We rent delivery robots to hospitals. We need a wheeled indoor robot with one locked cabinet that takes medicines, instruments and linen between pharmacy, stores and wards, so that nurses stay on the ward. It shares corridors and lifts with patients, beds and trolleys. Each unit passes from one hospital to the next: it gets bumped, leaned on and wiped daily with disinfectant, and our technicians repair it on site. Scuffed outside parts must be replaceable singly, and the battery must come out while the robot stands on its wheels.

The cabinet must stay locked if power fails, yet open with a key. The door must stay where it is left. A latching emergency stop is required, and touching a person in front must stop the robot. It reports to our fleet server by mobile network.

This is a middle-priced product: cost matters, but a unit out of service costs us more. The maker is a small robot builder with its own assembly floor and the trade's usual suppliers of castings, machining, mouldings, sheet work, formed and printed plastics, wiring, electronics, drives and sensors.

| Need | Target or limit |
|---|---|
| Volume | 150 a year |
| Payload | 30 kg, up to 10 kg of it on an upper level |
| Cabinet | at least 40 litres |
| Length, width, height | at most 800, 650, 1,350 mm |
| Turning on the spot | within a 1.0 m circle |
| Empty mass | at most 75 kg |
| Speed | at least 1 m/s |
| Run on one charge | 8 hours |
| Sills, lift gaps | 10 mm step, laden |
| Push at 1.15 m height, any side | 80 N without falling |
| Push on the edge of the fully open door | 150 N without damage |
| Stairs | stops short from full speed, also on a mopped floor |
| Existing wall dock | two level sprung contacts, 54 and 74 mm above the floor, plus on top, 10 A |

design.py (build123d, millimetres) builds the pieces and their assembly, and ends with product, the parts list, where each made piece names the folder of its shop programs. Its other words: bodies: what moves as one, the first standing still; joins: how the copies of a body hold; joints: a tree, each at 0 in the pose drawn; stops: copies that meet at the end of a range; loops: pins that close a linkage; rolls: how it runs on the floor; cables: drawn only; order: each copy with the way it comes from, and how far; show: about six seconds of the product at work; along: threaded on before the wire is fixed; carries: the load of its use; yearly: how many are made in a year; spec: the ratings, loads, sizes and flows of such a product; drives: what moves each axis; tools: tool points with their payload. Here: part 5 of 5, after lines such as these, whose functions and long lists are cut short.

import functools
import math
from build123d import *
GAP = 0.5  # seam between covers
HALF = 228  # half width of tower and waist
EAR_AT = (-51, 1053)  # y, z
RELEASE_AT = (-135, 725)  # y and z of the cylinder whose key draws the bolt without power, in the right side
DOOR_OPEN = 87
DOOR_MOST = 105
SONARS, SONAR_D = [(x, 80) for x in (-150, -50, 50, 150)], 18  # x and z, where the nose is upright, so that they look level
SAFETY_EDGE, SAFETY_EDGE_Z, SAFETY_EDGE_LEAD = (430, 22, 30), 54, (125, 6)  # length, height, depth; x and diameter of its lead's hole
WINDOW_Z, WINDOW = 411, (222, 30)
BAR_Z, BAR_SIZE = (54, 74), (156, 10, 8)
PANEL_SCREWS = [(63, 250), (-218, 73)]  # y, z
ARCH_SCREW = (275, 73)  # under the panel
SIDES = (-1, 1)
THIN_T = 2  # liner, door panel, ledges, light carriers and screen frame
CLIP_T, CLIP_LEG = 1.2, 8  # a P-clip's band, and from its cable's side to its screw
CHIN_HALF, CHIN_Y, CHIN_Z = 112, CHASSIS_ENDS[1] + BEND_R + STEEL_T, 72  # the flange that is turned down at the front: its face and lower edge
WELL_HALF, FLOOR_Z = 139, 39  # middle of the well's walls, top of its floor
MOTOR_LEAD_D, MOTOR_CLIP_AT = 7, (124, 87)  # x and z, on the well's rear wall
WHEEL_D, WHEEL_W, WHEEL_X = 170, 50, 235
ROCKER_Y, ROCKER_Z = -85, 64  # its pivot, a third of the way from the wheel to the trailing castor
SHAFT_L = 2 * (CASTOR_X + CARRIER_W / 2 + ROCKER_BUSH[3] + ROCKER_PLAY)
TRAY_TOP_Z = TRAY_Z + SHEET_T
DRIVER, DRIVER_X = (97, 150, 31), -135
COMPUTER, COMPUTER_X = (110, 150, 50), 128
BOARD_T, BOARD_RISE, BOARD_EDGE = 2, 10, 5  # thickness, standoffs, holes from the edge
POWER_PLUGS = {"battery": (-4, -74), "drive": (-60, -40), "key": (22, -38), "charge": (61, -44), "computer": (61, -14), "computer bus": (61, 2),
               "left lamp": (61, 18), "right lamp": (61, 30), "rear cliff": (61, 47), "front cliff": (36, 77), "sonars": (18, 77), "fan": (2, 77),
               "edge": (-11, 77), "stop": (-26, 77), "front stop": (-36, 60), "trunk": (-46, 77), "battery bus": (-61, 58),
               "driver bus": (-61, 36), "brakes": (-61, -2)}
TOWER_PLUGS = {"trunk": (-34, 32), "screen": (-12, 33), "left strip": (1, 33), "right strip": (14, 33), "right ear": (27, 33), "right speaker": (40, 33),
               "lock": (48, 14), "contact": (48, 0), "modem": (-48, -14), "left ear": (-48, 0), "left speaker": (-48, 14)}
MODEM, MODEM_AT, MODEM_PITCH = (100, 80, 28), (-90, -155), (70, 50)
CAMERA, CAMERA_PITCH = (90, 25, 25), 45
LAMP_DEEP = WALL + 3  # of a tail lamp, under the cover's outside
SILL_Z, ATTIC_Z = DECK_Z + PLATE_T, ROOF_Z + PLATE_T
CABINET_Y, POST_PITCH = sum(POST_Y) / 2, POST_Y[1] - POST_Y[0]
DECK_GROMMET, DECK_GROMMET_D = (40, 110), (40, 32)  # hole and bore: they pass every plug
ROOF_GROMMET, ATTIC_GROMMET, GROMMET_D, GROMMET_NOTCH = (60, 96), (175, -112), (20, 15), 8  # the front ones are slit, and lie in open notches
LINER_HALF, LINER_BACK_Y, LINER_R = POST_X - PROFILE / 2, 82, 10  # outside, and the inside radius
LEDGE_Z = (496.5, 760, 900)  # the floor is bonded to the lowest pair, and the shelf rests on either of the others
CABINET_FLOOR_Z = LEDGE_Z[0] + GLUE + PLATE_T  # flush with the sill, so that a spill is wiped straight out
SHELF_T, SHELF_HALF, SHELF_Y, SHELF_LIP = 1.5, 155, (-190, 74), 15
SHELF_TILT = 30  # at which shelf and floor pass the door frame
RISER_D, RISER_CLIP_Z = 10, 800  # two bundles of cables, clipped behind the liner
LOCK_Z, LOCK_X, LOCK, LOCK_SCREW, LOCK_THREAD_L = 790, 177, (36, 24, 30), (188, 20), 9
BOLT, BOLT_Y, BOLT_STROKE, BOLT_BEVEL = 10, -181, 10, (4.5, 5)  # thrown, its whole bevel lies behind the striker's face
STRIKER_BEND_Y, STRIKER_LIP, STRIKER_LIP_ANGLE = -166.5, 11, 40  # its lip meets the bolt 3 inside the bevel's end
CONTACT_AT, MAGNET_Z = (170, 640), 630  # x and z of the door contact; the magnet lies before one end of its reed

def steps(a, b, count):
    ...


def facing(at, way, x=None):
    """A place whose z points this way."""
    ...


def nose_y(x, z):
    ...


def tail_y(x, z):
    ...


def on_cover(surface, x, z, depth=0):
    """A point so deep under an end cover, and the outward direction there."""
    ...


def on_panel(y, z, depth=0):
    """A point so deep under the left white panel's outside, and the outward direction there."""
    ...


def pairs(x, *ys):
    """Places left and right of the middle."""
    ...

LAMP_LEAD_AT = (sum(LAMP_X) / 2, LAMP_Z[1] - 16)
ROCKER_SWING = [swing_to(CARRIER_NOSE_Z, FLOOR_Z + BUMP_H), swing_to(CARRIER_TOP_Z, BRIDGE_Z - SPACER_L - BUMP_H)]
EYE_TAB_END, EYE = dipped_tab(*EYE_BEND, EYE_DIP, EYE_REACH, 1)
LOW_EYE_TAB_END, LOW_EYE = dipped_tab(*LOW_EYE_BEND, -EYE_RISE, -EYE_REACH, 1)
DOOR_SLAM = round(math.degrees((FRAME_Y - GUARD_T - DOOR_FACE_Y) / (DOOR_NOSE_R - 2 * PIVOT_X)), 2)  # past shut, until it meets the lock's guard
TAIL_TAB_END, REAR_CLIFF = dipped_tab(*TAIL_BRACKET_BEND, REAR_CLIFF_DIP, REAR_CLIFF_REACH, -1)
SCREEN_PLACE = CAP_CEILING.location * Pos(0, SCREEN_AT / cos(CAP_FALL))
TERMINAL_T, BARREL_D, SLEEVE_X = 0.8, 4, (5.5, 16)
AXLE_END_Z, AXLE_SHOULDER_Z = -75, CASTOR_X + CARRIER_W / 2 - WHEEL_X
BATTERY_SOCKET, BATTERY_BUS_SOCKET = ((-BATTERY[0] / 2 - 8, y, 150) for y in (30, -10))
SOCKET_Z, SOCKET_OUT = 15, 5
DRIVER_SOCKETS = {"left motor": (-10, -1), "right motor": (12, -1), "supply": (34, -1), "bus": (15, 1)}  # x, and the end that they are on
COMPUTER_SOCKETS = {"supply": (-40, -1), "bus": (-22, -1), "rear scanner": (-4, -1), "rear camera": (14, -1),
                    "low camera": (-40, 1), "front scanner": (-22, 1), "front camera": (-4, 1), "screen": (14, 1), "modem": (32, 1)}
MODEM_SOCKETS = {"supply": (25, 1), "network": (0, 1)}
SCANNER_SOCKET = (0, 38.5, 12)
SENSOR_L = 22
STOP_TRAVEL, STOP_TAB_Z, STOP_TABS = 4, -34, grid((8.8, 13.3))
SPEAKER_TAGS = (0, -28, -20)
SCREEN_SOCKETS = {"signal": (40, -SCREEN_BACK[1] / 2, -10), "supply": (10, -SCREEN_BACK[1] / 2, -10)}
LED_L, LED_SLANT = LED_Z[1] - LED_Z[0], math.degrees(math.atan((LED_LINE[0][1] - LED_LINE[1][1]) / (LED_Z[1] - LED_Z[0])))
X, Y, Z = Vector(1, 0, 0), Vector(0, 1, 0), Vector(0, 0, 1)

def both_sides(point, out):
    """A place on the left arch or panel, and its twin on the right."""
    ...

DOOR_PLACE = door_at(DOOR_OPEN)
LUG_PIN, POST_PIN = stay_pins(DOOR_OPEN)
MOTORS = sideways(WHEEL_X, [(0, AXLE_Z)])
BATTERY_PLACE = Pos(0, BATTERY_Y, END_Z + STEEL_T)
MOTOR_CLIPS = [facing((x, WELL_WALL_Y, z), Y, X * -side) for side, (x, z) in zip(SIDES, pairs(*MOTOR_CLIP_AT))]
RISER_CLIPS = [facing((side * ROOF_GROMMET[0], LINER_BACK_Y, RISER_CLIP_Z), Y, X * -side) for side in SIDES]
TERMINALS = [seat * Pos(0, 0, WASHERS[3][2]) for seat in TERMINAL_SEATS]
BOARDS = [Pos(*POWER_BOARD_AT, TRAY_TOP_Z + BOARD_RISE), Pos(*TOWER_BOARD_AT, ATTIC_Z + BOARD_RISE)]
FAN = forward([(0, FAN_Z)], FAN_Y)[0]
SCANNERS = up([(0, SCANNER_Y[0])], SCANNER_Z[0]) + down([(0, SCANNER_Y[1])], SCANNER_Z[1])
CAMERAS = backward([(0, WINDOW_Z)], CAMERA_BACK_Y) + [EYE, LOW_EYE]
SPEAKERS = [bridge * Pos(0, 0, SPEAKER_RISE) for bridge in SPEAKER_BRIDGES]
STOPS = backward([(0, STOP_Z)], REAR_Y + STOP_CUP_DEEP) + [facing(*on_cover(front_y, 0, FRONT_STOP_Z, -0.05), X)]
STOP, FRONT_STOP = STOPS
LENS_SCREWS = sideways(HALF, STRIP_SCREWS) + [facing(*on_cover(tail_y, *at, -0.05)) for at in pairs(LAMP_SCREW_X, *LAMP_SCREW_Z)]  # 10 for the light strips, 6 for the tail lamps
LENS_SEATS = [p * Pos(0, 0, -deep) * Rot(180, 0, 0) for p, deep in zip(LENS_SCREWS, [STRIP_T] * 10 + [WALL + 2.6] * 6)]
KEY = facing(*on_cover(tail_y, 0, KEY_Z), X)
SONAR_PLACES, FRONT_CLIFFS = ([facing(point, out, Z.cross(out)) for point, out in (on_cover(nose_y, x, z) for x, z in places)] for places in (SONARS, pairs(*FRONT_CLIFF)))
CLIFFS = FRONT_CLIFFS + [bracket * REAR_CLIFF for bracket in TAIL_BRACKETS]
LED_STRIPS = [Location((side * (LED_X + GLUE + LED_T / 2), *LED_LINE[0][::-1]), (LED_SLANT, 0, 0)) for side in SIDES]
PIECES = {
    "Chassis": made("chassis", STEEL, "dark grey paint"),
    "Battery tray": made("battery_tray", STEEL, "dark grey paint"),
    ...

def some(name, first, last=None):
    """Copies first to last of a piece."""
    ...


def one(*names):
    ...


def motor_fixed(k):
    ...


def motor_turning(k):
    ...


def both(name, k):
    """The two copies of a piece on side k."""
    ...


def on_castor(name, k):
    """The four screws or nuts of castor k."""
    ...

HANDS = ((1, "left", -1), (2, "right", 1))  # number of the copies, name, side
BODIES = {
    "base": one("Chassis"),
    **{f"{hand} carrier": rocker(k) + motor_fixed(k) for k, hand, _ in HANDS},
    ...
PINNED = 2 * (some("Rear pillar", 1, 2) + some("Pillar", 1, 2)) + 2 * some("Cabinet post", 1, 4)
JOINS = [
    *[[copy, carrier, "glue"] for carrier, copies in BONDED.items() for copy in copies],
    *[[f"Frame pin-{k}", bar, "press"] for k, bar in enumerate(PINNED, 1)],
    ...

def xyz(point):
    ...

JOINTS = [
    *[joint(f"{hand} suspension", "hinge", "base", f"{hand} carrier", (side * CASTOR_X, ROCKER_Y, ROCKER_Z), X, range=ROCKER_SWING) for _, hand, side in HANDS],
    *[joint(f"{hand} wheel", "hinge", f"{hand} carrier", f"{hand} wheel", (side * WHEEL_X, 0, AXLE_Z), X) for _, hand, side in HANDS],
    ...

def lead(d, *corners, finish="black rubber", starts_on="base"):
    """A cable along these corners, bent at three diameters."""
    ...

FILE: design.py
def plug(board, name, z):
    """A plug on the power board (0) or the tower board (1), and the corner at z over it."""
    x, y, top = (BOARDS[board] * Pos(*(POWER_PLUGS, TOWER_PLUGS)[board][name], BOARD_T)).position
    return [(x, y, top), (x, y, z)]


def socket(case, name, reach, z=None):
    """A socket of driver, computer or modem, the corner before it, and another one at z."""
    sockets, size, at = {"driver": (DRIVER_SOCKETS, DRIVER, (DRIVER_X, 0, TRAY_TOP_Z)), "computer": (COMPUTER_SOCKETS, COMPUTER, (COMPUTER_X, 0, TRAY_TOP_Z)),
                         "modem": (MODEM_SOCKETS, MODEM, (*MODEM_AT, ATTIC_Z))}[case]
    x, end = sockets[name]
    mouth = Vector(at) + (x, end * (size[1] / 2 + SOCKET_OUT), SOCKET_Z)
    corner = mouth + Y * end * reach
    return [mouth, corner] + ([(corner.X, corner.Y, z)] if z else [])


def outlet(place, at, way, reach):
    """Where a lead leaves a unit, and the corner beyond."""
    return [(place * Pos(Vector(at) + Vector(way) * step)).position for step in (0, reach)]


def riser(at, offset, *heights):
    """Corners of a cable that passes a grommet off its middle."""
    return [(at[0] + offset[0], at[1] + offset[1], z) for z in heights]

def clipped(clip, d, *heights, beside=0):
    """Corners of an upright cable that passes a clip for this diameter."""
    axis = (clip * Pos(0, 0, CLIP_T + d / 2)).position
    return [(axis.X + beside, axis.Y, z) for z in heights]


def motor_lead(k):
    """It swings with the wheel, and passes under the rockers' shaft to its clip."""
    low = FLOOR_Z + MOTOR_LEAD_D
    mouth, corner = outlet(MOTORS[k], (0, 0, AXLE_END_Z), -Z, WHEEL_X + AXLE_END_Z - MOTOR_CLIP_AT[0])
    return [mouth, corner, (corner.X, ROCKER_Y + 30, low), *clipped(MOTOR_CLIPS[k], MOTOR_LEAD_D, low, 125)]


def terminal_lead(k):
    return outlet(TERMINALS[k], (SLEEVE_X[0] + 4, 0, BARREL_D / 2), X, 28)


def past_aerials(side, z):
    """Leads to the left side cross the modem between its aerials."""
    return [(x, MODEM_AT[1], z) for x in (-20, -160) if side < 0]


def sonar_lead(k, side):
    """The bus passes through each sensor, from side to side."""
    return outlet(SONAR_PLACES[k], (-side * SONAR_D / 2, 0, 6 - SENSOR_L), X * -side, 12)


def cliff_lead(k):
    return outlet(CLIFFS[k], (0, 0, -SENSOR_L), -Z, 14)


def past_battery(x, z, name):
    """From the nose's foot up the battery's right side, and over it to the power board."""
    return [(x, CHIN_Y + 4, 125), (x, 240, 170), (x, 240, z), (x - 90, 150, z), *plug(0, name, z)[::-1]]


def lamp_lead(side):
    point, out = on_cover(tail_y, side * LAMP_LEAD_AT[0], LAMP_LEAD_AT[1], LAMP_DEEP)
    return [point, point - out * 22]


STOP_CORES = (STOP * Pos(0, 0, STOP_TAB_Z - 26)).position  # where the four cores of the stop button's cable leave its screen
LEFT_DECK_GROMMET, LEFT_ROOF_GROMMET = pairs(*DECK_GROMMET)[0], pairs(*ROOF_GROMMET)[0]

# Rails:
#   25.6 V from the battery, with a fuse for each branch. The charging bars feed it through an ideal diode and 10 A, and a bleeder keeps them dead off the dock.
#     The pack counts its own charge, and reports it on the CAN bus with its cells' voltages and temperature: the robot takes no run that it can't finish.
#   25.6 V drive rail, 30 A fuse, 20 A peak: relays K1 and K2 in series, to the dual driver. Each coil runs through one contact of each stop button, each on a screened
#     cable with a plug of its own kind. The controller reads both channels straight behind the buttons, and the rail behind each relay, so that a welded contact
#     or a bridged channel bars the next start. It charges the driver through 22 ohm before the relays close, and after the stop button only when that is
#     confirmed on the screen. Each hub motor's hybrid lead carries its phases (13 A peak) and its encoder to the driver.
#     The safety edge has an input of its own, which watches its 8k2 end resistor: a touch, a short or a break cuts K2 and the driver's safe-torque-off input.
#     The controller may then override the edge, but never the button, for about 3 s, and backs off at 0.1 m/s.
#   25.6 V brake rail, 0.8 A: the brakes close without power. Their pairs run from the hybrid plugs to the power board, where the driver's brake output feeds them,
#     or, by a 2 A fuse of its own, the key at "push": then the drives are dead and the robot rolls by hand. If the pack is flat, 24 V on the bars does the same.
#     The board cuts the driver's feed together with its torque, and a suppressor takes the coils' current, so that edge and button close the brakes at once.
#   25.6 V logic rail behind the key at "run", 5 A fuse: computer (1 A), the stop circuit, and the 12 V converter.
#   12 V, 5 A, of which 2.5 are used: fan, tail lamps, cliff sensors and ultrasonic sensors on the power board; by the trunk to the tower board,
#     which feeds lock, light strips, ear lights, screen, modem and the speakers' amplifier, and reads the door contact and the lock's bolt switch.
#     Speakers and door contact each have a plug of their own kind, which fits no 12 V socket.
#   5 V from the computer's USB ports: both scanners and the three cameras. CAN links computer, driver, battery and both boards; each board ends it with 120 ohm, and no other unit does.
#   The robot stands still while the door is open, the bolt is drawn or the bars carry the dock's voltage.
#   The controller holds it to 1 m/s. From there, laden and with 0.1 s of delay, it stops in 315, and on a mopped floor in 475. It speeds up at 0.5 m/s2, reverses at 0.3 m/s,
#     and creeps at 0.1 m/s near anything that it sees: then it stops within the safety edge's depth.
# Motor leads and risers are held by clips. The other cables are tied to tray, pillars and posts, with slack to lay nose, tail and front panel aside; ties and slack are left out
CABLES = [
    lead(8, *outlet(BATTERY_PLACE, BATTERY_SOCKET, -X, 28), (-136, 170, 258), (-128, 60, 322), (-100, -74, 322), *plug(0, "battery", 322)[::-1], finish="red rubber"),
    lead(3, *outlet(BATTERY_PLACE, BATTERY_BUS_SOCKET, -X, 12), (-118, 150, 275), (-112, 58, 290), *plug(0, "battery bus", 290)[::-1]),
    lead(7, *plug(0, "drive", 286), *socket("driver", "supply", 24, 286)[::-1], finish="red rubber"),
    lead(MOTOR_LEAD_D, *motor_lead(0), *socket("driver", "left motor", 34, 170)[::-1], starts_on="left carrier"),
    lead(MOTOR_LEAD_D, *motor_lead(1), (70, -108, 125), *socket("driver", "right motor", 34, 125)[::-1], starts_on="right carrier"),
    *[lead(3, *[p + Z * MOTOR_LEAD_D / 2 for p in socket("driver", f"{hand} motor", 12, 250 + 4 * k)], *plug(0, "brakes", 253.5 + 4 * k)[::-1]) for k, hand, _ in HANDS],
    lead(5, *plug(0, "computer", 274), *socket("computer", "supply", 18, 274)[::-1]),
    lead(3, *plug(0, "computer bus", 282), *socket("computer", "bus", 14, 282)[::-1]),
    lead(4, *plug(0, "driver bus", 260), *socket("driver", "bus", 14, 260)[::-1]),
    lead(3.5, *terminal_lead(0), (55, -296, BAR_Z[0]), (55, -296, 126), (55, -170, 126), (55, -140, 150), (55, -140, 256), *plug(0, "charge", 256)[::-1]),
    lead(3.5, *terminal_lead(1), (-55, -296, BAR_Z[1]), (-55, -296, 126), (-55, -170, 126), (44, -150, 150), (44, -140, 262), *plug(0, "charge", 262)[::-1], finish="red rubber"),
    lead(5, *outlet(KEY, (0, 0, -26), -Z, 10), (0, -180, 110), (14, -130, 130), (14, -130, 258), *plug(0, "key", 258)[::-1]),
    lead(4, *outlet(SCANNERS[0], SCANNER_SOCKET, Y, 22), (80, -135, 190), *socket("computer", "rear scanner", 40)[::-1]),
    lead(4, *outlet(CAMERAS[0], (CAMERA[0] / 2, 0, 12), X, 18), (63, -150, WINDOW_Z), *socket("computer", "rear camera", 22, 320)[::-1]),
    lead(4, *outlet(SCANNERS[1], SCANNER_SOCKET, Y, 38), (0, 111.5, 340), (60, 70, 330), (106, 60, 284), *socket("computer", "front scanner", 15, 276)[::-1]),
    lead(4, *outlet(EYE, (CAMERA[0] / 2, 0, 12), X, 30), (75, 109, 880), *riser(DECK_GROMMET, (6, 6), 560, 360), (58, 84, 312), (124, 60, 300), *socket("computer", "front camera", 20, 290)[::-1]),
    lead(4, *outlet(LOW_EYE, (CAMERA[0] / 2, 0, 12), X, 16), (54, 116, 840), *riser(DECK_GROMMET, (-2, 10), 600, 350), (48, 93, 280), *socket("computer", "low camera", 13, 270)[::-1]),
    lead(5, *socket("computer", "screen", 22, 310), (130, 66, 340), (50, 66, 356), *riser(DECK_GROMMET, (4, -6), 400, 600), *clipped(RISER_CLIPS[1], RISER_D, 760, 840, beside=2.5),
         *riser(ROOF_GROMMET, (3.2, 0), 940, 1086), (40, -60, 1096), (40, -130, 1130), *outlet(SCREEN_PLACE, SCREEN_SOCKETS["signal"], -Y, 50)[::-1]),
    lead(5, *socket("computer", "modem", 26, 320), (140, 76, 360), (40, 76, 376), *riser(DECK_GROMMET, (-6, 1), 420, 620), *clipped(RISER_CLIPS[1], RISER_D, 760, 840, beside=-2.5),
         *riser(ROOF_GROMMET, (-3.2, 0), 940, 1086), *socket("modem", "network", 40)[::-1]),
    lead(6, *plug(0, "trunk", 330), *riser(LEFT_DECK_GROMMET, (-5, 0), 400, 560), *clipped(RISER_CLIPS[0], RISER_D, 760, 840, beside=-2),
         *riser(LEFT_ROOF_GROMMET, (-2.5, 0), 940, 1096), (0, 0, 1096), (28, -60, 1112), *plug(1, "trunk", 1112)[::-1], finish="grey rubber"),
    lead(4, *plug(0, "stop", 330), *riser(LEFT_DECK_GROMMET, (5, 0), 400, 560), *clipped(RISER_CLIPS[0], RISER_D, 760, 840, beside=3),
         *riser(LEFT_ROOF_GROMMET, (3.5, 0), 940, 1080), (-25, -60, 1080), (-25, -130, 1092), STOP_CORES + Y * 20, STOP_CORES, finish="yellow rubber"),
    lead(4, *plug(0, "front stop", 330), *riser(LEFT_DECK_GROMMET, (0, 9), 400, 560), *outlet(FRONT_STOP, (0, 0, STOP_TAB_Z - 26), -Z, 20)[::-1], finish="yellow rubber"),
    *[lead(1.2, *outlet(stop, (x, y, STOP_TAB_Z), -Z, 8), *outlet(stop, (0, 0, STOP_TAB_Z - 21), -Z, 5)) for stop in STOPS for x, y in STOP_TABS],
    lead(2.5, *outlet(FAN, (30, 15, 4), X, 14), (44, 105, 296), *plug(0, "fan", 296)[::-1]),
    lead(3, *sonar_lead(3, 1), (172, CHIN_Y + 2, 105), *past_battery(116, 304, "sonars")),
    *[lead(3, *sonar_lead(k, 1), (x, CHIN_Y + 14, CHIN_Z - 4), *sonar_lead(k + 1, -1)[::-1]) for k, x in enumerate(steps(-100, 100, 3))],
    lead(3, *[(SAFETY_EDGE_LEAD[0], y, SAFETY_EDGE_Z) for y in (nose_y(SAFETY_EDGE_LEAD[0], SAFETY_EDGE_Z), CHIN_Y + 20)], (118, CHIN_Y + 6, 95), *past_battery(110, 312, "edge")),
    lead(3, *cliff_lead(0), (-110, 250, 300), (110, 250, 300), *cliff_lead(1)[::-1]),
    lead(3, *cliff_lead(1), (120, 220, 322), (40, 150, 322), *plug(0, "front cliff", 322)[::-1]),
    lead(3, *cliff_lead(2), *cliff_lead(3)[::-1]),
    lead(3, *cliff_lead(3), (84, -180, 250), (66, -120, 304), (66, 20, 304), *plug(0, "rear cliff", 304)[::-1]),
    *[lead(3, *lamp_lead(side), (side * 80, -200, 260), (side * 10 + 34, -140, 294 + 3 * side), *plug(0, f"{hand} lamp", 294 + 3 * side)[::-1]) for _, hand, side in HANDS],
    lead(3, *plug(1, "lock", 1106), *riser(ATTIC_GROMMET, (3.5, -2), 1106, 1020), (202, -118, 990), (202, -181, 900), (202, -181, LOCK_Z + LOCK[2] / 2)),
    lead(2, *[(206, BOLT_Y, z) for z in (LOCK_Z - LOCK[2] / 2, RELEASE_AT[1])], (206, RELEASE_AT[0] - 8, RELEASE_AT[1]), finish="grey rubber"),  # the release cord, in its sheath
    lead(2.5, *plug(1, "contact", 1100), *riser(ATTIC_GROMMET, (-2, -4), 1100, 1000), (197, -116, 960), (197, -162, 900), (197, -162, 730), (CONTACT_AT[0], -189, 700), (CONTACT_AT[0], -189, CONTACT_AT[1] + 14)),
    *[lead(3, *plug(1, f"{hand} speaker", 1112), *past_aerials(side, 1112), *riser((side * ATTIC_GROMMET[0], ATTIC_GROMMET[1]), (-side * 3.5, 2), 1112, 900), (side * 172, CABINET_Y, 780),
           *outlet(SPEAKERS[k - 1], SPEAKER_TAGS, -Y, 24)[::-1]) for k, hand, side in HANDS],
    *[lead(3, *plug(1, f"{hand} ear", 1118), *past_aerials(side, 1118), *riser((side * ATTIC_GROMMET[0], ATTIC_GROMMET[1]), (side * 2, 4), 1118, 1030), (side * 195, EAR_AT[0], 1030), (side * 200, *EAR_AT),
           (side * (HALF + 11), *EAR_AT), (side * (HALF + 5), EAR_AT[0] + 24, EAR_AT[1])) for _, hand, side in HANDS],
    *[lead(3, *outlet(LED_STRIPS[k - 1], (side * 1.5, 0, LED_L), Z, 38), (side * 170, -50, 1104), (side * 20 + 70, -72, 1104), *plug(1, f"{hand} strip", 1104)[::-1]) for k, hand, side in HANDS],
    lead(3, *plug(1, "screen", 1145), *outlet(SCREEN_PLACE, SCREEN_SOCKETS["supply"], -Y, 24)[::-1]),
    lead(3, *plug(1, "modem", 1104), (-8, -120, 1104), (-8, -72, 1090), *socket("modem", "supply", 20)[::-1]),
]


def put(copies, way=None, travel=30):
    return {"put": copies, **({"from": xyz(way), "travel": travel} if way else {})}


def along(copies, *moves):
    return {"put": copies, "path": [xyz(move) for move in moves]}


def group(name, way, travel, *inner):
    """Built aside, then put in as one."""
    return [{"group": name, "steps": list(inner)}, put([f"@{name}"], way, travel)]


def axis_of(place):
    return Plane(place).z_dir


def castor(k):
    """Its screws come in from the side, past the wheel, and then up."""
    screws = on_castor("Castor screw", k)
    return [put([f"Castor {part}-{k}" for part in ("plate", "fork", "wheel")], -Z), *[along(screws[side + 1:side + 3], -Z * 22, X * side * 15, -Z * 90) for side in SIDES], put(on_castor("Castor nut", k), Z)]


def drive_unit(k, hand, side):
    """The rocker slides onto the shaft, and the motor's axle into its slot."""
    out = X * side
    return [*group(f"{hand} rocker", out, 80, put(some("Wheel carrier", k)), *[put([bush], X * face) for bush, face in zip(both("Rocker bush", k), SIDES)],
                   put(some("Castor arm", k), Z), put(both("Arm screw", k), Z), *castor(2 * k - 1)),
            put(some("Rocker washer", k), out), put(some("Rocker screw", k), out), put(motor_fixed(k) + motor_turning(k), out, 60), put(some("Axle clamp", k), -out, 50), put(both("Clamp screw", k), -Z, 70)]


def tilted_in(copy, z, half):
    """Through the door frame with its left edge raised, then laid down."""
    return {**along(one(copy), Z * 20 - X * 6, -Y * 660), "turn": {"at": [half, CABINET_Y, z], "axis": [0, 1, 0], "angle": SHELF_TILT}}


def ear_unit(k, side):
    return [*[put(some(name, k), X * side) for name in ("Ear ring", "Ear light", "Ear band", "Ear cap")], put(some("Ear screw", 3 * k - 2, 3 * k), X * -side)]


def pinned(bars, pins, travel):
    """Each profile gets a pin in both ends and is stood up; the upper pins are numbered 4 after the lower."""
    return [step for bar, k in zip(bars, pins) for step in group(f"pinned {bar}", Z, travel, put([bar]), put(some("Frame pin", k), -Z), put(some("Frame pin", k + 4), Z))]


def light_unit(k, hand, side):
    return [*group(f"{hand} light", Y, 30, put(one(f"{hand.title()} light carrier")), put(some("LED strip", k), X * side)), put(some("Slot screw", 11 + 2 * k, 12 + 2 * k), Y)]


def lamp_unit(hand):
    return group(f"{hand} lamp back", Y, 30, put(one(f"{hand.title()} lamp back")), put(one(f"{hand.title()} tail LED strip"), -Y))


def lens_fixed(first, last):
    """Each screw comes from outside, its washer and nut from inside."""
    return [put(some(f"Lens {part}", k), axis_of(places[k - 1])) for k in range(first, last + 1)
            for part, places in (("screw", LENS_SCREWS), ("washer", LENS_SEATS), ("nut", LENS_SEATS))]


INTO_DOOR, ALONG_LIP = (axis_of(DOOR_PLACE * Rot(0, 0, turn) * facing((0, 0, 0), Y)) for turn in (0, STRIKER_LIP_ANGLE))
BRIDGE_UNIT = group(
    "bridge", Z, 70,
    put(one("Bridge")), put(some("Bump spacer", 1, 2), -Z), put(some("Spacer screw", 1, 2), Z), *[put(some("Bump stop stud", k) + some("Bump stop", k), -Z) for k in (1, 2)])
BATTERY_UNIT = [{"group": "battery", "steps": [put(one("Battery")), put(one("Battery tray"), -Z), put(some("Battery screw", 1, 4), -Z)]}, along(["@battery"], Z * 4, Y * 200)]
TRAY_UNIT = group(
    "electronics", Z, 40,
    put(one("Electronics tray")), put(one("Motor driver", "Computer"), Z), put(some("Tray screw", 1, 8), Z), put(one("Fan frame", "Fan rotor"), Y), put(some("Fan screw", 1, 4), Y), put(some("Fan nut", 1, 4), -Y),
    put(some("Board standoff", 1, 4), Z), put(one("Power board"), Z), put(some("Board screw", 1, 4), Z))
NOSE_UNIT = group(
    "nose", Y, 120,
    put(one("Nose")), put(one("Upper nose rail", "Lower nose rail"), -Y, 60), *[put(some("Ultrasonic sensor", k), axis_of(place)) for k, place in enumerate(SONAR_PLACES, 1)],
    *[put(some("Cliff sensor", k), axis_of(CLIFFS[k - 1])) for k in (1, 2)], put(one("Safety edge"), Y))
TAIL_UNIT = group(
    "tail", -Y, 120,
    put(one("Tail cover")), put(one("Left tail lamp", "Right tail lamp"), Y), *lens_fixed(11, 16), *lamp_unit("left"), *lamp_unit("right"), put(one("Upper tail rail"), Y),
    *group("tail floor", Y, 80, put(one("Lower tail rail")), put(one("Tail floor"), Z)),
    put(one("Charging plate"), -Y), put(some("Charging bar", 1, 2), -Y), put(some("Bar screw", 1, 4) + some("Terminal washer", 1, 2), Y),
    *[put(some("Ring terminal", k) + some("Ring terminal sleeve", k), Y) for k in (1, 2)], put(some("Terminal screw", 1, 2), Y), put(one("Key switch"), axis_of(KEY)), put(one("Key switch nut"), -axis_of(KEY)))
FRAME_UNIT = group(
    "door frame", Z, 600,
    put(one("Door frame")), put(some("Jamb", 1, 2), -Y), put(some("Jamb screw", 1, 4), -Y), put(one("Lock case", "Lock bolt"), Y), put(some("Lock screw", 1, 2), Y),
    put(one("Lock guard"), -Y), put(some("Guard screw", 1, 2) + one("Door contact"), Y), put(some("Cross seal", 1, 2), -Y), put(some("Side seal", 1, 2), -Y))
ROOF_UNIT = group(
    "roof", Z, 40,
    put(one("Roof")), put(some("Pivot bush", 2) + one("Stay post"), -Z), put(some("Stay screw", 2) + one("Modem") + some("Grommet", 3, 4), Z), put(some("Modem screw", 1, 4), -Z),
    put(some("Board standoff", 5, 8), Z), put(one("Tower board"), Z), put(some("Board screw", 5, 8), Z))
SHELL_UNIT = group(
    "shell", -Y, 520,
    put(one("Shell")), *[put(some("Shell block", 2 * k - 1, 2 * k) + some("Head block", 2 * k - 1, 2 * k) + one(f"{hand.title()} light strip"), X * -side) for k, hand, side in HANDS],
    *lens_fixed(1, 10),
    *[step for k, _, side in HANDS for step in ear_unit(k, side)], put(one("Release plate"), -X), put(one("Release cylinder"), X), put(one("Release cylinder nut"), -X),
    put(one("Stop cup"), Y), put(one("Stop button body", "Stop button head"), -Y, 40), put(one("Stop button nut"), Y), put(one("Stop button contacts"), Y))
DOOR_UNIT = group(
    "door", -Y, 80,
    put(one("Door skin")), put(one("Door pull"), -INTO_DOOR, 50), put(some("Pull screw", 1, 2), INTO_DOOR), put(some("Hinge block", 1), Z), put(some("Hinge block", 2), -Z),
    {"put": one("Door bead"), "in_place": "poured"},
    *group("door panel", INTO_DOOR, 30, put(one("Door panel")), along(one("Striker"), -INTO_DOOR * 40, -ALONG_LIP * 20), put(one("Door magnet"), -INTO_DOOR),
           put(some("Striker screw", 1, 2), INTO_DOOR)),
    put(some("Hinge screw", 1, 6) + one("Stay lug"), INTO_DOOR), put(some("Lug screw", 1, 2), INTO_DOOR, 40))
TOWER_UNIT = group(
    "tower", Z, 260,
    put(one("Deck")), put(some("Pivot bush", 1) + some("Deck grommet", 1, 2), Z), *pinned(some("Cabinet post", 1, 4), range(9, 13), 30), put(some("Frame screw", 9, 12), -Z),
    *[put([f"Slot nut-{k}" for k in nuts], Z, 600) for nuts in (range(9, 21, 3), range(10, 21, 3), [25], [26], range(11, 21, 3), range(21, 25), (27, 29), (28, 30))], put(one("Liner"), Z, 600),
    *[step for k, _, side in HANDS for step in (put(some("Ledge", 3 * k - 2, 3 * k), X * -side), put(some("Ledge screw", 6 * k - 5, 6 * k), X * -side))],
    *group("front cameras", Y, 30, put(one("Front camera bracket")),
           *[step for k, eye in ((2, EYE), (3, LOW_EYE)) for step in (put(some("Depth camera", k), X, 100), put(both("Depth camera screw", k), -axis_of(eye)))]), put(some("Front bracket screw", 1, 2), -Y),
    *FRAME_UNIT, put(some("Jamb end screw", 1, 2), -Z), put(one("Lock cover"), -X), put(some("Lock cover screw", 1, 2), -X),
    *ROOF_UNIT, put(some("Frame screw", 13, 16) + some("Jamb end screw", 3, 4), Z),
    *[step for k, _, side in HANDS for step in (put(some("Speaker bridge", k), X * side), put(some("Slot screw", 7 + 2 * k, 8 + 2 * k), X * side),
                                                put(some("Speaker frame", k) + some("Speaker cone", k), X * side, 50), put(some("Speaker screw", 4 * k - 3, 4 * k), X * side))],
    *[step for hand in HANDS for step in light_unit(*hand)],
    put(some("Front scanner standoff", 1, 4), -Z), put(some("Laser scanner", 2), -Z), put(some("Scanner screw", 5, 8), -Z),
    put(one("Camera bracket"), -Z), put(some("Camera bracket screw", 1, 2), -Z), put(some("Depth camera", 1), -Y), put(some("Depth camera screw", 1, 2), Y),
    *group("brow", Y, 60, put(one("Brow")), put(one("Brow rail"), -Y)), put(some("Rail screw", 1, 2), Z),
    *SHELL_UNIT, put(some("Shell screw", 1, 4), -Z), put(some("Head block screw", 1, 4), Z),
    *DOOR_UNIT, put(some("Pivot screw", 1), -Z), put(some("Pivot screw", 2), Z),
    along(one("Door stay"), X * 40, -Y * 400), put(one("Stay collar"), Z, 20), put(some("Stay screw", 1), Z, 20), along(some("Friction washer", 1), X * 40),
    *group("friction", -Z, 20, put(one("Friction collar")), *[put(copy, Z) for copy in (one("Wave washer"), one("Pressure washer"), some("Friction washer", 2))]), put(one("Friction screw"), -Z),
    *group("waist", -Z, 120, put(one("Waist")), put(some("Waist block", 1, 2) + some("Waist key", 1), X), put(some("Waist block", 3, 4) + some("Waist key", 2), -X), put(one("Rear window"), -Y)),
    put(some("Waist screw", 1, 4), -Z, 60))

ORDER = [
    put(one("Chassis")),
    *castor(2), *castor(4), put(some("Tail strut", 1, 2), -Y), put(some("Strut screw", 1, 2), Y), *[put(some("Bump stop stud", k) + some("Bump stop", k), Z) for k in (3, 4)],
    put(some("Cable clip", 1, 2), Y), put(some("Clip washer", 1, 2), Y), put(some("Motor clip screw", 1, 2), Y),
    put(some("Rocker post", 1, 2), Z), put(some("Post screw", 1, 4), -Z), put(one("Rocker shaft"), X, SHAFT_L), put(some("Shaft set screw", 1, 2), Y),
    *[step for hand in HANDS for step in drive_unit(*hand)],
    put(some("Bridge post", 1, 2), Z), put(some("Post screw", 5, 6), -Z), *BRIDGE_UNIT, put(some("Post screw", 7, 10), Z),
    put(some("Arch bracket", 1, 2) + some("Arch stay", 1, 2) + some("Bracket block", 1, 2), Z), put(some("Rear arch bracket", 1, 2) + some("Bracket washer", 1, 8), Z, 80),
    put(some("Bracket screw", 1, 8) + some("Rear bracket screw", 1, 4), Z, 40),
    *[put([f"Tray mount {part}-{k}" for part in ("foot", "rubber", "head")], Z) for k in range(1, 5)], *TRAY_UNIT, put(some("Tray nut", 1, 4), Z),
    put(some("Rear scanner standoff", 1, 4) + some("Tail bracket", 1, 2), Z), put(some("Laser scanner", 1), Z), put(some("Scanner screw", 1, 4) + some("Tail bracket screw", 1, 4), Z),
    put(some("Cliff sensor", 3, 4), axis_of(REAR_CLIFF)),
    *pinned(PINNED[:4], range(1, 5), 30), put(some("Frame screw", 1, 4), -Z), *[put([f"Slot nut-{k}" for k in range(first, 9, 2)], Z, 200) for first in (1, 2)],
    put(some("Nose stay", 1, 2), Y), put(some("Slot screw", 1, 4), Y), put(some("Tail stay", 1, 2), -Y), put(some("Slot screw", 5, 8), -Y),
    *[step for (k, hand, side), place in zip(HANDS, both_sides(*on_panel(*ARCH_SCREW))) for step in (put(one(f"{hand.title()} arch"), X * side, 100), put(some("Arch screw", k), axis_of(place)))],
    put(some("Floor standoff", 1, 4), Z), put(one("Nose floor"), Z, 100), put(some("Floor screw", 1, 4), Z), put(one("Bulkhead"), Z),
    *TOWER_UNIT, along(some("Frame screw", 5, 6), Z * 60, -Y * 420), put(some("Frame screw", 7, 8), Z), put(some("Grommet", 1, 2), Z),
    put(some("Riser clip screw", 1, 2), -Y), put(some("Bundle clip", 1, 2), Y), put(some("Clip washer", 3, 4), Y), put(some("Riser clip nut", 1, 2), Y),
    {"group": "front", "steps": [put(one("Front panel")), put(one("Foot rail", "Head rail", "Front window"), -Y),
                                 put(some("Stop button body", 2) + some("Stop button head", 2), axis_of(FRONT_STOP), 40),
                                 put(some("Stop button nut", 2), -axis_of(FRONT_STOP)), put(some("Stop button contacts", 2), -axis_of(FRONT_STOP))]}, along(["@front"], Z * 8, Y * 80), put(some("Head rail screw", 1, 2), Z),
    *group("top", Z, 110, put(one("Top cap")), put(some("Rear cap post", 1, 2) + some("Front cap post", 1, 2) + one("Touch screen"), -Z),
           put(one("Screen frame"), -Z, 100), put(some("Screen screw", 1, 4), -axis_of(SCREEN_PLACE))),
    *[along(some("Cap screw", 2 * k - 1, 2 * k), -Z * 60, X * -side * 100, -Y * 620) for k, _, side in HANDS],
    tilted_in("Cabinet floor", CABINET_FLOOR_Z, LINER_HALF - THIN_T - GAP), tilted_in("Shelf", LEDGE_Z[1], SHELF_HALF),
    *BATTERY_UNIT, put(some("Battery tray screw", 1, 2), Z),
    *NOSE_UNIT, put(some("Cover screw", 1, 4), Y, 50), *TAIL_UNIT, put(some("Cover screw", 5, 6), -Y, 80),
    put(one("Left side panel"), -X), put(one("Right side panel"), X),
    *[put(some("Panel screw", k), axis_of(place)) for k, place in enumerate([p for at in PANEL_SCREWS for p in both_sides(*on_panel(*at))], 1)],
]

product = {
    "name": "Hospital delivery robot with cabinet",
    "yearly": 150,
    "pieces": PIECES,
    "bodies": BODIES,
    "joins": JOINS,
    "joints": JOINTS,
    "stops": [
        *[{"joint": f"{hand} suspension", "at": at, "between": [f"Wheel carrier-{k}", f"Bump stop-{k + more}"]} for k, hand, _ in HANDS for at, more in zip(ROCKER_SWING, (2, 0))],
        {"joint": "door", "at": DOOR_OPEN - DOOR_MOST, "between": ["Door stay-1", "Friction collar-1"]},
        {"joint": "door", "at": DOOR_OPEN + DOOR_SLAM, "between": ["Door panel-1", "Lock guard-1"]}],
    "loops": [{"between": ["stay", "base"], "type": "slot", "at": xyz(POST_PIN), "axis": [0, 0, 1], "along": xyz((POST_PIN - LUG_PIN).normalized())}],
    "rolls": {"along": [0, 1, 0], "wheels": [[f"{hand} wheel", f"Tyre-{k}"] for k, hand, _ in HANDS] + [[f"castor wheel {k}", f"Castor wheel-{k}"] for k in range(1, 5)]},
    "drives": [
        *[{"joint": f"{hand} wheel", "by": [f"Motor stator-{k}", f"Motor magnets-{k}"], "rated": 6, "peak": 15, "speed": 810, "brake": True} for k, hand, _ in HANDS],
        {"joint": "latch", "by": ["Lock case-1", "Lock bolt-1"], "rated": 30, "peak": 45, "speed": 25},
        {"joint": "fan", "by": ["Fan frame-1", "Fan rotor-1"], "rated": 0.001, "peak": 0.002, "speed": 25200}],
    "tools": [{"on": "Cabinet floor-1", "at": [0, CABINET_Y, CABINET_FLOOR_Z], "payload_kg": 30}],  # the load of floor and shelf, taken at the floor
    "carries": [{"on": ["Cabinet floor-1"], "newtons": 200}, {"on": ["Shelf-1"], "newtons": 100}],
    "cables": CABLES,
    "order": ORDER,
    "show": [
        {"move": {"latch": BOLT_STROKE}, "seconds": 0.4}, {"move": {"door": DOOR_OPEN}, "seconds": 1.2}, {"move": {"latch": 0}, "seconds": 0.4},
        {"move": {"roll": 900}, "seconds": 2.4},
        {"move": {"latch": BOLT_STROKE}, "seconds": 0.4}, {"move": {"door": 0}, "seconds": 1.2}, {"move": {"latch": 0}, "seconds": 0.4}],
    "spec": {"size": [None, 560, 1213], "grams": 60000, "volts": 25.6, "watts": 75, "run_hours": 8,
             "loads": [{"joint": "left wheel", "newton_metres": 15}, {"joint": "right wheel", "newton_metres": 15}]},
}
